We need a hinged clamp with a wing nut for small vacuum flanges, KF10 and KF16 to ISO 2861. Fab technicians and lab people open these joints all the time on forelines, gauge ports and leak-test ports. They want to do it by hand, from the side, on pipework that's already in place, and with nothing to drop when the clamp is opened. Plan on 100,000 a year.

The flange rims are 30 mm across, with 15 degree backs, on tubes up to 20 mm. Seated on their centering ring, the pair measures 9.8 mm over the backs at the rim. The O-ring cord is 5 mm thick and has to come down to 3.9 mm, where the flanges stop on the ring. So the pair starts 1.1 mm thicker, and the clamp has to catch it there and pull it home. Some customers add an outer support ring, 32.5 mm across and 7 mm wide, and that has to fit inside the clamp too.

Ports sit close together. Once tightened, everything has to stay within 80 x 65 mm across the pipe and 35 mm along it, including the room to turn the nut. Keep it under 75 g, because it hangs on light gauge tubes. Sealing should take less than 1 N·m at the fingers, but people will crank it to 2 N·m, sometimes on an oily thread, and it shouldn't bend out of shape. It sits in clean room air, gets wiped with isopropanol, and the joint runs from 0 to 150 °C. No rust and no flakes, please.

**Design reasoning**

**What the nut has to deliver**

The flange backs slope at 15°, so a V groove that moves in by 1 mm closes the pair by 2 × tan 15° = 0.54 mm. Taking out 1.1 mm of squeeze needs about 2.05 mm of radial travel on each side.

The hard load is the user. With M5 and a dry thread (nut factor about 0.29), 2 N·m gives 2 / (0.29 × 0.005) = 1.4 kN. Oiled, at 0.2, it gives 2 kN. I check the pieces at 2 kN. I estimate that the seal itself needs only about 300 N in the bolt, or 0.43 N·m dry.

**Two halves, a link and a swinging bolt**

The simplest hinge is one pin through a knuckle on each half. In a 17 mm thick body the two knuckles' centres would lie 8.5 mm apart, and 2 kN would twist the halves with about 17 N·m. A flat link in a central slot keeps the pull in the middle plane. It also gives each half its own pivot, so the halves can shift and settle on the flanges. I take the link, at the price of one more pin.

On the other side, a loose bolt would be one more thing to drop. An eye bolt pinned in one fork swings into the other with its nut and washer on.

The hinge pins sit 24 mm from the flange axis and the bolt 24.5 mm on the other side. Each half then presses on the flanges with (24 + 24.5) / 24 = 2.02 times the bolt force, and the hinge carries 24.5 / 24 × 2 kN = 2.04 kN. The bolt can't come much closer: only 2.2 mm of metal is left between the groove and the fork's slot at the split.

Each half has an ear at one end and a fork at the other, so one casting serves as both. The near half's fork has a cross hole that stays empty. That is a small waste against a second die.

**Catching flanges that aren't home yet**

The groove is 9.8 mm wide at 30 mm diameter, with 15° flanks. If the flanks bore almost to the split, say to 20° from it, each half would have to back off 2.05 / sin 20° = 6 mm to pass over an unsqueezed seal. The forks would then stand about 26 mm apart, beyond the reach of a 48 mm bolt. So the flanks bear only over the middle 90°. Beyond that they step back about 0.3 mm, growing to nearly 0.8 mm at the split. Now each half backs off 2.05 / sin 45° = 2.9 mm, and the forks stand 2 + 2 × 2.02 × 2.9 = 13.7 mm apart. A 41 mm bolt would reach through the washer and over the fork's pips with only about 5 mm of thread in the nut. At 48 mm the bolt fills the nut's 10 mm hub, with 2 mm left for a snap ring at its end.

The groove's floor is 33.4 mm in diameter. It stands 1.7 mm off the rims, so the force goes into the wedge, and 0.45 mm off the 32.5 mm outer ring. A 32.6 mm floor would leave the ring 0.05 mm, and a groove cast 0.1 mm too wide lets each half sit 0.1 / (2 × tan 15°) = 0.19 mm deeper. This floor takes twice that. The 1.2 mm root radii leave about 7 mm of flat floor, and 8.9 mm at the ring's own diameter, for its 7 mm. The bore is 22 mm, 1 mm clear of the largest tube all round. The split faces stand 2 mm apart on seated flanges, so the forks don't meet before the seal is closed.

**The halves**

The halves weigh about 49 g together in aluminium. In steel they would be near 143 g, which the 75 g limit rules out. At 200,000 halves a year I choose die casting in A380, to size. The die opens square to the split face, so groove and slots draw without slides. That asks for 1° on the outer faces and the link slot, and 3° on the fork's slot. Only the two pin holes are drilled, in a jig.

The arch is the weak piece. At the crown it is a channel, a back with two lips. The bolt's arm of 24.5 mm, less about 7 mm for the spread of the flange pressure, gives 2000 N × 17.4 mm = 35 N·m. A back 4.7 mm thick over lips 5.3 mm deep has I of about 740 mm⁴, and the lips' edges would see 35,000 × 6.2 / 740 = 290 MPa, if they stayed elastic. A380 yields near 160 MPa, so I estimate that such arches would keep 0.15 mm of set at the lugs. A millimetre more still leaves 35,000 × 6.8 / 1,000 = 238 MPa. So the back is 6.7 mm thick at the crown, over lips 5.7 mm deep: 35,000 × 7.6 / 1,430 = 186 MPa.

Toward the lugs the back thins out to stay clear of the washer, down to 4.3 mm about 50° from the crown. The arm there is 11.4 mm, which gives 2000 × 11.4 × 6.4 / 700 = 208 MPa, less 14 MPa for the pull along the arch. So at 2 kN the lips' outermost millimetre still yields. It falls short by about 80 N at 6 mm from the neutral line, or 0.5 of 23 N·m. About 2% of the arches' 0.4 mm of spring then stays behind, which is 0.01 mm.

**Steel pieces**

The link is C45 strip, 9.5 × 2.5 mm, pierced and blanked. Beside its 3.6 mm hole it carries 2040 / (5.9 × 2.5) = 138 MPa. Its slot is 2.7 mm wide at the back and 3.1 mm at the split. The slot's floor slants away into the groove, because a straight floor 4 mm from the pin would foul the link's 4.75 mm end radius.

The three pins are alike, 3.5 mm in diameter. Double shear is 2040 / 19.2 = 106 MPa. Bending is worse at the bolt's eye. If each cheek bears a quarter of its thickness in from the slot, it is 1000 N × 3.15 mm / 4.21 mm³ = 750 MPa, so the pins have to be hardened to the level of class 10.9, which yields at 940 MPa. They are cut from wire and knurled at one end only, so each slips through 3.55 mm holes and bites at the end of its stroke. At 16.5 mm they stay just below the faces.

The eye bolt is headed from wire with a ball end trimmed to two flats, then thread-rolled, drilled and hardened. Past the thread its end is 4 mm thick, so the nut slips over it, and has a turned seat for the snap ring. Upsetting the end instead would crack its nickel. M5 carries 2000 / 14.2 = 141 MPa. The 0.8 mm pitch has a lead angle of 3.3°, so the thread locks itself.

**Washer and nut**

The washer is bought: ISO 7089 M5, stainless. Its 10 mm diameter spans the 6 mm slot and presses on the prongs with 2000 / 22.4 = 89 MPa. The two pips stand 8.6 mm apart, so a slack washer can't slide off between them. The snap ring is bought too: DIN 6799 for a 3.2 mm seat, stainless. At 7.3 mm across it stops the nut's hub and fits between the wings.

The wing nut has to work beside an arch whose crown stands 9.7 mm above the nut's seat. I make the wings tall rather than wide: 23 mm high and 29 mm across, with the grip above the arch. At 2 N·m, fingers 23 mm apart push with 87 N each. Zinc would be easy to cast but creeps above about 95 °C, so the nut is die-cast aluminium too. Steel pieces and nut are nickel-plated. The halves are tumbled and left bare.

**Putting it together**

The link goes into the far half and the first pin is pressed in. The near half slides over the link and gets the second pin. The bolt's eye goes into the far fork with the third pin. Each pin's knurled end goes in last. Washer and nut follow along the bolt, and the snap ring is pushed onto its seat from the side.

**Check against the brief**

- Goes on from the side: met. With the halves opened 75°, the forks part by more than 45 mm for a 30 mm rim, and the bolt swings well past 90°.
- Nothing to drop: met in normal opening, as the nut stays on the bolt when the washer clears the pips. It isn't shown that the snap ring stops a user who cranks on: 2 N·m would push on it with about 1.4 kN, or 2 kN on an oily thread. Its rated load has to be checked before release, and a stronger stop drawn if that is less.
- Catches and closes the 5 mm cord: met, with the nut's hub full of thread. A 5.33 mm cord would hold the forks 3.5 mm further apart, more than the snap ring lets the nut back off, so the clamp can't catch it.
- Outer ring: met. The clearance is 0.45 mm all round, and 0.07 mm is still left when each half sits 0.38 mm deeper.
- Room: met, at about 70 × 64.3 mm across the pipe and 29 mm along it with the nut turning. The bolt's end stands 4 mm above the wings, and 0.7 of the 65 mm is left.
- Mass: met, at most 70 g.
- Sealing below 1 N·m: to be tested; estimate 0.43 N·m.
- 2 N·m without bending: met by estimate at room temperature, not shown at 150 °C. On a dry thread the lips' edges see at most 194 × 1.4 / 2 = 136 MPa, below yield. On an oily one the arches keep about 0.01 mm of set. With the contact faces I expect about 0.02 mm of bedding in, and the forks still stand about 1.6 mm apart. Samples need torque cycles, also after a bake.
- 0 to 150 °C: the steel pieces suit it, but A380 weakens and creeps under load at the hot end. The arches' set at 2 kN and 150 °C has to be worked out before release; loss of bolt force after a bake is to be tested.
- No rust or flakes: plated steel and bare aluminium should meet it, and wiping with isopropanol attacks neither; plating wear at the thread is to be tested.

Two trade-offs remain. The link's play lets an open jaw droop about 4°, and the pressed pins can't be serviced, so a clamp with loose pins is scrapped.

design.py (build123d, millimetres) builds the pieces and their assembly, and ends with product, the parts list, where each made piece names the folder of its shop programs. Its other words: bodies: what moves as one, the first standing still; joins: how the copies of a body hold; joints: a tree, each at 0 in the pose drawn; after: joints that move first; holds_by: the pair that keeps a setting, or hand, or load; stops: copies that meet at the end of a range; order: each copy with the way it comes from, and how far; show: about six seconds of the product at work; stands: false if it is held, hung or bolted down; part_of: the larger machine; yearly: how many are made in a year; spec: the ratings, loads, sizes and flows of such a product; tolerances: datums, sizes and fits that matter, by piece.

FILE: design.py
"""Hinged KF10/16 vacuum clamp with swing bolt and wing nut."""
from math import radians, tan

from build123d import *


# Groove: takes two KF10 or KF16 flanges on their centering ring, ISO 2861
FLANGE_D, GROOVE_W, FLANK = 30, 9.8, 15
BORE_D, LIP_R = 22, 0.4
ROOT_D, ROOT_R = 33.4, 1.2
# The groove's ends flare, to go over flanges that stand apart on an unsqueezed seal and are not yet home
RELIEF_W, RELIEF_OFFSET, RELIEF_ARC, RAMP = 11.6, 3, 45, 20

# Clamp half
REACH = 42  # past the half's faces
THICK, FACE_DRAFT = 17, 1  # thickest at the split
ARCH_D, ARCH_Y = 35.8, 5.5  # off the flanges' axis: the back is thickest at the crown and stays clear of the washer
GAP = 2  # between the halves when their grooves are concentric
EAR_X, HINGE_X, BOLT_X, FORK_X = 30.7, 24, -24.5, -32
SPLIT_Y, PIN_Y, LUG_Y = GAP / 2, 7.1, 12.7
END_LEAN, DRAFT = 0.4, 3
EAR_R, EDGE_R, CORNER_R = 6.2, 1.5, 1.5
FORK_BLEND_R, EAR_BLEND_R, SLOT_R = 2, 4, 0.8
FORK_SLOT, FORK_FLOOR_X = 6, -19.5
LINK_SLOT, LINK_DRAFT, LINK_FLOOR_X = 2.7, 1, 20  # nearly parallel, to keep the jaws in one plane
LINK_FLOOR_H, LINK_FOOT_X = 2.4, 4  # the floor stands upright at the back, then slants into the groove
PIP_D, PIP_H, PIP_X = 2, 1.4, -30.5
PIP_Z = 5.3
FORK_FOOT_X = FORK_FLOOR_X + LUG_Y * tan(radians(DRAFT))
PARTING_Y = LUG_Y - EAR_R

# Pins and link
PIN_D, PIN_L, PIN_CHAMFER = 3.5, 16.5, 0.3
KNURL_D, KNURL_L = 3.65, 4  # at least so much over the crests, which are rolled up from the wire
KNURL_OVER = 0.08  # the crests' band lies above their size, so that they bite in the largest hole
PRESS_HOLE, HOLE_MOUTH = 3.55, 3.9  # jig-drilled H10: the shank slips in, the knurl bites
LINK_HOLE, EYE_HOLE = 3.6, 3.7
LINK_PITCH = 2 * PIN_Y
LINK_W, LINK_T = 9.5, 2.5

# Eye bolt and washer: M5, ISO 261
THREAD_D, PITCH = 5, 0.8
BOLT_L, TIP_CHAMFER = 48, 0.5
THREAD_L = 33
END_D, END_CHAMFER = 4, 0.3  # past the thread, where the nut slips over
SEAT_D, SEAT_W, SNAP_Z = 3.2, 0.64, 46.2
SNAP_D, SNAP_BORE, SNAP_T = 7.3, 3.1, 0.6  # snap ring, DIN 6799: keeps the nut on the bolt
EYE_D, EYE_W = 9, 5.7
WASHER_BORE, WASHER_D, WASHER_T = 5.3, 10, 1

# Wing nut
HUB_D, HUB_TOP_D, HUB_H, HUB_CROWN = 10, 8.4, 10, 0.3
LEAD_IN_D = 5.6
WING_SPAN, WING_H, WING_T, WING_R = 29, 23, 3.6, 0.6
WING_BACK = [(4.5, 1.2), (11.7, 11), (WING_SPAN / 2, WING_H)]
NOTCH_ROOT_W, NOTCH_TOP_W, NOTCH_R, TIP_R = 9, 9.4, 1.5, 1
POCKET_BACK = [(10.3, 12), (12, 15.7), (13, 20.5)]
POCKET_X, POCKET_R, POCKET_DEPTH, POCKET_DRAFT = 6.4, 2, 0.7, 35

LINK_LEAN, SHUT, NUT_TURN = 10.5, 1.9, 14


def near_to(shapes, *points):
    """Of the shapes, the nearest to each point."""
    return [shapes.sort_by_distance(point)[0] for point in points]


def both_sides(points):
    """An outline from its upper side."""
    return [*points, *[(u, -v) for u, v in reversed(points)]]


def split_outline():
    """What lies behind the split face and the bore."""
    with BuildSketch() as outline:
        with Locations((0, SPLIT_Y)):
            Rectangle(2 * REACH, REACH, align=(Align.CENTER, Align.MIN))
        Circle(BORE_D / 2, mode=Mode.SUBTRACT)
        fillet(near_to(outline.vertices(), (-BORE_D / 2, 0), (BORE_D / 2, 0)), CORNER_R)
    return outline.sketch


def face_z(y):
    """The height of the half's drafted face."""
    return THICK / 2 - (y - SPLIT_Y) * tan(radians(FACE_DRAFT))


def flank_z(width, r):
    """The height at this radius of flanks that stand this far apart at the flanges' outside diameter."""
    return width / 2 + (FLANGE_D / 2 - r) * tan(radians(FLANK))


def flanks(width):
    """What lies between two such flanks, all round."""
    with BuildPart() as room:
        with BuildSketch(Plane.YZ):
            side = [(-r, flank_z(width, r)) for r in (0, REACH / 2)]
            Polygon(*both_sides(side), align=None)
        revolve(axis=Axis.Z)
    return room.part


def flank_relief():
    """The groove's flared end at the hinge, and its ramps up to the flanks that bear."""
    with BuildPart() as room:
        add(Pos(0, -RELIEF_OFFSET) * flanks(RELIEF_W))
        for side, keep in ((1, Keep.BOTTOM), (-1, Keep.TOP)):
            on_flank = Rot(Z=RELIEF_ARC) * Pos(Z=side * flank_z(GROOVE_W, 0)) * Rot(Y=side * FLANK)
            split(bisect_by=Plane(on_flank * Rot(X=-side * RAMP)), keep=keep)
    return room.part


def groove():
    """The room for the flanges' rims."""
    with BuildPart() as room:
        add([flanks(GROOVE_W), flank_relief(), Rot(Y=180) * flank_relief()])
        with BuildSketch():
            Circle(ROOT_D / 2)
            Circle(BORE_D / 2 - 2, mode=Mode.SUBTRACT)
            split(bisect_by=Plane.ZX)
        extrude(amount=THICK, both=True, mode=Mode.INTERSECT)
        ramps = room.faces().filter_by(GeomType.PLANE).filter_by(Axis.Y, reverse=True)
        fillet(ramps.edges().sort_by(SortBy.LENGTH)[-2 * len(ramps):], CORNER_R)
        root = room.faces().filter_by(GeomType.CYLINDER).sort_by(SortBy.AREA)[-1]
        fillet(root.edges().filter_by(Axis.Z, reverse=True), ROOT_R)
    return room.part


def slot(width, draft, *corners):
    """A slot of this outline, this wide at the lug's back and opening toward the split."""
    mouth = width + 2 * LUG_Y * tan(radians(draft))
    with BuildPart() as room:
        with BuildSketch(Plane.YZ):
            Polygon(*both_sides([(LUG_Y, width / 2), (0, mouth / 2)]), align=None)
        extrude(amount=REACH, both=True)
        with BuildSketch():
            Polygon(*corners, align=None)
        extrude(amount=THICK, both=True, mode=Mode.INTERSECT)
        fillet(room.edges().filter_by(Plane.XZ, reverse=True), SLOT_R)
    return room.part


def half_slots():
    """The fork's slot for the bolt and the ear's slot for the link."""
    fork = (FORK_X - 3, 0), (FORK_FOOT_X, 0), (FORK_FLOOR_X, LUG_Y), (FORK_X - 2, LUG_Y)
    knee = (LINK_FLOOR_X - LINK_FLOOR_H * tan(radians(DRAFT)), LUG_Y - LINK_FLOOR_H)
    ear = (LINK_FOOT_X, 0), (EAR_X + 3, 0), (EAR_X + 2, LUG_Y), (LINK_FLOOR_X, LUG_Y), knee
    return [slot(FORK_SLOT, DRAFT, *fork), slot(LINK_SLOT, LINK_DRAFT, *ear)]


def half_blank():
    """The half as it is cast, round the flanges' axis."""
    with BuildPart() as blank:
        with BuildSketch() as back:
            tip_x, ear_centre_x, foot_y = FORK_X + END_LEAN, EAR_X - EAR_R, PARTING_Y - EAR_R
            with Locations((0, ARCH_Y)):
                Circle(ARCH_D / 2)
            split(bisect_by=Plane.ZX.offset(foot_y))
            Polygon((tip_x, foot_y), (ear_centre_x, foot_y), (ear_centre_x, LUG_Y), (tip_x, LUG_Y),
                    (FORK_X, PARTING_Y), align=None)
            with Locations((ear_centre_x, PARTING_Y)):
                Circle(EAR_R)
            fillet(near_to(back.vertices(), (-ROOT_D / 2, LUG_Y)), FORK_BLEND_R)
            fillet(near_to(back.vertices(), (ROOT_D / 2, LUG_Y)), EAR_BLEND_R)
        extrude(amount=THICK, both=True)
        with BuildSketch(Plane.YZ):
            Polygon(*both_sides([(y, face_z(y)) for y in (REACH, 0)]), align=None)
        extrude(amount=REACH, both=True, mode=Mode.INTERSECT)
        fillet(blank.edges().filter_by(Axis.Z, reverse=True), EDGE_R)
        extrude(split_outline(), amount=THICK, both=True, mode=Mode.INTERSECT)
        add(groove(), mode=Mode.SUBTRACT)
        fillet(blank.edges(Select.NEW), LIP_R)  # leads the rims into the groove
        add(half_slots(), mode=Mode.SUBTRACT)
        mouth = [(FORK_X, PARTING_Y + y * EAR_R / 2, z * FORK_SLOT / 2) for y in (1, -1) for z in (1, -1)]
        fillet(near_to(blank.edges(), *mouth), CORNER_R)  # leads the bolt into the fork
        with BuildSketch(Plane.ZX.offset(LUG_Y - 0.5)):  # pips keep a slack washer on the fork
            with Locations((PIP_Z, PIP_X), (-PIP_Z, PIP_X)):
                Circle(PIP_D / 2)
        extrude(amount=PIP_H + 0.5, taper=DRAFT)
        fillet(blank.edges(Select.LAST).group_by(Axis.Y)[-1], PIP_D / 3)
    return blank.part


def make_clamp_half():
    with BuildPart() as half:
        add(half_blank())
        with Locations((HINGE_X, PIN_Y), (BOLT_X, PIN_Y)):  # a lead-in on both faces, as either may lie up in the press
            with Locations(Pos(Z=face_z(PIN_Y)), Rot(Y=180) * Pos(Z=face_z(PIN_Y))):
                CounterSinkHole(PRESS_HOLE / 2, HOLE_MOUTH / 2, counter_sink_angle=90)
    return half.part


def make_link():
    with BuildPart() as link:
        with BuildSketch():
            SlotCenterToCenter(LINK_PITCH, LINK_W, rotation=90)
            with GridLocations(0, LINK_PITCH, 1, 2):
                Circle(LINK_HOLE / 2, mode=Mode.SUBTRACT)
        extrude(amount=LINK_T / 2, both=True)
    return link.part


def make_eye_bolt():
    """The eye at the origin, its hole along y, the shank along +z."""
    with BuildPart() as bolt:
        Sphere(EYE_D / 2)
        Box(2 * EYE_D, EYE_W, 2 * EYE_D, mode=Mode.INTERSECT)
        with BuildSketch():
            Circle(THREAD_D / 2)
        extrude(amount=SNAP_Z)
        chamfer(bolt.edges().sort_by(Axis.Z)[-1], TIP_CHAMFER)
        seat_top = SNAP_Z + SEAT_W
        for d, low, high in ((SEAT_D, SNAP_Z, seat_top), (END_D, seat_top, BOLT_L)):
            with BuildSketch(Plane.XY.offset(low)):
                Circle(d / 2)
            extrude(amount=high - low)
        chamfer(bolt.edges().sort_by(Axis.Z)[-1], END_CHAMFER)
        with Locations(Plane.XZ):
            Hole(EYE_HOLE / 2)
    return bolt.part


def nut_blank():
    """The wing nut without its hole: it bears on z = 0, the wings along x."""
    with BuildPart() as nut:
        with BuildSketch(Plane.XZ) as wing:
            notch, tip = (NOTCH_ROOT_W / 2, HUB_H - 2 * HUB_CROWN), (NOTCH_TOP_W / 2, WING_H)
            with BuildLine():
                ThreePointArc(*WING_BACK)
                Polyline(WING_BACK[-1], tip, notch, (1, notch[1]), (1, WING_BACK[0][1]), WING_BACK[0])
            make_face()
            fillet(wing.vertices().group_by(Axis.Y)[-1], TIP_R)
            fillet(near_to(wing.vertices(), notch), NOTCH_R)
        extrude(amount=WING_T / 2, taper=DRAFT)
        fillet(nut.faces().sort_by(Axis.Y)[0].edges(), WING_R)
        with BuildSketch(Plane.XZ.offset(WING_T / 2)) as pocket:
            low, _, high = POCKET_BACK
            with BuildLine():
                ThreePointArc(*POCKET_BACK)
                Polyline(high, (POCKET_X, high[1]), (POCKET_X, low[1]), low)
            make_face()
            fillet(pocket.vertices(), POCKET_R)
        extrude(amount=-POCKET_DEPTH, taper=POCKET_DRAFT, mode=Mode.SUBTRACT)
        mirror(about=Plane.XZ)
        mirror(about=Plane.YZ)
        with BuildSketch(Plane.XZ) as hub:
            shoulder = (HUB_TOP_D / 2, HUB_H - HUB_CROWN)
            Polygon((0, 0), (HUB_D / 2, 0), shoulder, (0, HUB_H), align=None)
            fillet(near_to(hub.vertices(), shoulder), WING_R)
        revolve(axis=Axis.Z)
    return nut.part


def make_wing_nut():
    with BuildPart() as nut:
        add(nut_blank())
        with Locations(Rot(X=180)):
            CounterSinkHole(THREAD_D / 2, LEAD_IN_D / 2, counter_sink_angle=90)
    return nut.part


def make_pin():
    """The knurled end is up, and goes in last."""
    with BuildPart() as pin:
        with BuildSketch():
            Circle(PIN_D / 2)
        extrude(amount=PIN_L - KNURL_L / 2)
        chamfer(pin.edges().sort_by(Axis.Z)[0], PIN_CHAMFER)
        with BuildSketch(Plane.XZ) as knurl:  # a straight knurl, drawn plain over its crests
            with Locations((0, PIN_L)):
                Rectangle(KNURL_D / 2, KNURL_L, align=(Align.MIN, Align.MAX))
            chamfer(knurl.vertices().group_by(Axis.X)[-1], PIN_CHAMFER)
        revolve(axis=Axis.Z)
    return pin.part


def make_washer():
    with BuildPart() as washer:
        with BuildSketch():
            Circle(WASHER_D / 2)
            Circle(WASHER_BORE / 2, mode=Mode.SUBTRACT)
        extrude(amount=WASHER_T)
    return washer.part


def make_snap_ring():
    """Drawn plain, open toward -y, where it goes onto its seat."""
    with BuildPart() as ring:
        with BuildSketch():
            Circle(SNAP_D / 2)
            with Locations((0, -SNAP_D / 2)):
                SlotCenterToCenter(SNAP_D, SNAP_BORE, rotation=90, mode=Mode.SUBTRACT)
        extrude(amount=SNAP_T)
    return ring.part


# Places: from the far half over the link to the near half, and along the bolt
FAR = Pos(0, 0, THICK / 2)
FAR_PIN = FAR * Pos(HINGE_X, PIN_Y) * Rot(Z=-LINK_LEAN)
NEAR_PIN = FAR_PIN * Pos(0, -LINK_PITCH) * Rot(Z=LINK_LEAN - SHUT)
NEAR = NEAR_PIN * Rot(X=180) * Pos(-HINGE_X, -PIN_Y)
BOLT_PIN = FAR * Pos(BOLT_X, PIN_Y) * Rot(Z=-SHUT)
BOLT = BOLT_PIN * Rot(X=90)
GRIP = LUG_Y - (NEAR.inverse() * BOLT).position.Y  # from the eye to the washer's seat

if __name__ == "__main__":
    half, pin = make_clamp_half(), make_pin()
    assembly = Compound(children=[
        FAR * half,  # Clamp half-1
        NEAR * half,  # Clamp half-2
        FAR_PIN * Pos(0, -LINK_PITCH / 2) * make_link(),  # Link-1
        *[place * Pos(Z=-PIN_L / 2) * pin for place in (FAR_PIN, NEAR_PIN, BOLT_PIN)],  # Pin
        BOLT * make_eye_bolt(),  # Eye bolt-1
        BOLT * Pos(Z=GRIP) * make_washer(),  # Washer-1
        BOLT * Pos(Z=GRIP + WASHER_T) * Rot(Z=NUT_TURN) * make_wing_nut(),  # Wing nut-1
        BOLT * Pos(Z=SNAP_Z) * make_snap_ring(),  # Snap ring-1
    ])

ALONG_BOLT = Plane(BOLT).z_dir
BACKED_OFF = 6 * 360  # the washer clears the pips
SWING_RANGE, LINK_RANGE, JAW_RANGE = [-27, 200.5], [-18, 165], [-34, 146]
RELEASED = {"nut": BACKED_OFF, "swing": 130}
OPEN = {"link": 50, "jaw": 25}
ON_FLANGES = {"link": LINK_LEAN, "jaw": SHUT - LINK_LEAN}  # the link upright, the grooves concentric
NUT_ON_FLANGES = 360 * (PIN_Y + LUG_Y - GRIP) / PITCH
HUB_STOP = HUB_H - HUB_CROWN * THREAD_D / HUB_TOP_D  # the hub's height at the thread, where it meets the snap ring
NUT_END = 360 * (SNAP_Z - GRIP - WASHER_T - HUB_STOP) / PITCH
CLAMPED = ["Washer-1", "Clamp half-2"]
HALVES = ["Clamp half-2", "Clamp half-1"]

product = {
    "name": "KF10/16 hinged vacuum clamp with wing nut",
    "yearly": 100000,
    "pieces": {
        "Clamp half": {"folder": "clamp_half", "material": "aluminium A380", "finish": "aluminium"},
        "Link": {"folder": "link", "material": "steel C45", "finish": "nickel"},
        "Eye bolt": {"folder": "eye_bolt", "material": "bolt steel 23MnB4", "finish": "nickel",
                     "threads": [{"male": True, "d": THREAD_D, "pitch": PITCH,
                                  "from": [0, 0, SNAP_Z - THREAD_L], "to": [0, 0, SNAP_Z - TIP_CHAMFER]}]},
        "Wing nut": {"folder": "wing_nut", "material": "aluminium A380", "finish": "nickel",
                     "threads": [{"male": False, "d": THREAD_D, "pitch": PITCH,
                                  "from": [0, 0, 0], "to": [0, 0, HUB_H]}]},
        "Pin": {"folder": "pin", "material": "bolt steel 23MnB4", "finish": "nickel"},
        "Washer": {"bought": "ISO7089 M5", "material": "stainless steel 304", "finish": "stainless"},
        "Snap ring": {"bought": "DIN6799 3.2", "material": "stainless steel 1.4122", "finish": "stainless"},
    },
    "bodies": {
        "frame": ["Clamp half-1", "Pin-1", "Pin-3"],
        "link": ["Link-1"],
        "jaw": ["Clamp half-2", "Pin-2"],
        "bolt": ["Eye bolt-1", "Snap ring-1"],
        "nut": ["Wing nut-1", "Washer-1"],  # the washer lies loose on the bolt and need not turn with the nut
    },
    "joins": [["Pin-1", "Clamp half-1", "press"], ["Pin-2", "Clamp half-2", "press"], ["Pin-3", "Clamp half-1", "press"],
              ["Snap ring-1", "Eye bolt-1", "press"]],
    "joints": [
        # only the inward swing needs the jaws open; outward, a slack nut is enough
        {"name": "swing", "type": "hinge", "on": "frame", "moves": "bolt", "at": BOLT_PIN.position, "axis": [0, 0, -1],
         "range": SWING_RANGE, "after": {"nut": BACKED_OFF, **OPEN}, "holds_by": CLAMPED},
        {"name": "nut", "type": "screw", "on": "bolt", "moves": "nut", "at": BOLT.position, "axis": ALONG_BOLT,
         "pitch": PITCH, "range": [0, NUT_END]},
        # where link and jaw stop in closing depends on how far the other stands open
        {"name": "link", "type": "hinge", "on": "frame", "moves": "link", "at": FAR_PIN.position, "axis": [0, 0, 1],
         "range": LINK_RANGE, "after": {**RELEASED, "jaw": OPEN["jaw"]}, "holds_by": CLAMPED},
        {"name": "jaw", "type": "hinge", "on": "link", "moves": "jaw", "at": NEAR_PIN.position, "axis": [0, 0, 1],
         "range": JAW_RANGE, "after": {**RELEASED, "link": OPEN["link"]}, "holds_by": CLAMPED},
    ],
    "stops": [
        {"joint": "nut", "at": 0, "between": CLAMPED},
        {"joint": "nut", "at": NUT_END, "between": ["Wing nut-1", "Snap ring-1"]},
        *[{"joint": "swing", "at": end, "between": ["Eye bolt-1", "Clamp half-1"]} for end in SWING_RANGE],
        {"joint": "link", "at": LINK_RANGE[0], "between": HALVES},
        {"joint": "link", "at": LINK_RANGE[1], "between": ["Link-1", "Clamp half-1"]},
        {"joint": "jaw", "at": JAW_RANGE[0], "between": HALVES},
        {"joint": "jaw", "at": JAW_RANGE[1], "between": ["Clamp half-2", "Link-1"]},
    ],
    "order": [
        {"put": ["Clamp half-1"]},
        {"put": ["Link-1"], "from": [1, 0, 0], "travel": 20},
        {"put": ["Pin-1"], "from": [0, 0, 1], "travel": 20},
        {"put": ["Clamp half-2"], "from": [0, -1, 0], "travel": 20},
        {"put": ["Pin-2"], "from": [0, 0, 1], "travel": 20},
        {"put": ["Eye bolt-1"], "from": [-1, 0, 0], "travel": 20},
        {"put": ["Pin-3"], "from": [0, 0, 1], "travel": 20},
        {"put": ["Washer-1"], "from": ALONG_BOLT, "travel": 32},
        {"put": ["Wing nut-1"], "from": ALONG_BOLT, "travel": 32},
        {"put": ["Snap ring-1"], "from": [0, 0, 1], "travel": 20},
    ],
    "show": [
        {"move": {"nut": BACKED_OFF}, "seconds": 1.4},
        {"move": RELEASED, "seconds": 0.7},
        {"move": OPEN, "seconds": 1},
        {"move": ON_FLANGES, "seconds": 1},
        {"move": {"swing": -SHUT}, "seconds": 0.7},
        {"move": {"nut": NUT_ON_FLANGES}, "seconds": 1.4},
    ],
    "tolerances": {"Clamp half": {"features": [{"at": [x, PIN_Y, side * (PIN_L - KNURL_L) / 2], "size": "H10"}
                                               for x in (HINGE_X, BOLT_X) for side in (1, -1)]},
                   "Pin": {"features": [{"at": [KNURL_D / 2, 0, PIN_L - KNURL_L / 2], "size": [0, KNURL_OVER]}]}},
    "stands": False,  # held in the hand, then it hangs on the flanges
    "part_of": "KF16 vacuum line",
    "spec": {
        # each half about its own axis: the grooves are concentric only on flanges
        "mates": [["Clamp half-1", "KF16 clamp", FAR.position, [0, 0, 1]],
                  ["Clamp half-2", "KF16 clamp", NEAR.position, [0, 0, 1]]],
        "size": [None, None, THICK], "mbar": 1e-8, "bake_c": 150, "range_c": [0, 150], "celsius": [0, 150],
        "grams": 70,  # at most
        "vacuum": [], "wetted": [],  # the clamp stays in room air, outside the seal
        # About 300 N in the bolt shuts the seal. 2 N m gives 1400 N in the dry thread and 2000 N in an oiled one:
        # on flanges the clamp then beds in by about 0.02 and the forks stand 1.6 apart.
        "loads": [{"joint": "nut", "newton_metres": 2},
                  {"on": "Eye bolt-1", "newtons": 2000, "way": ALONG_BOLT, "at": (BOLT * Pos(Z=GRIP)).position}],
    },
}
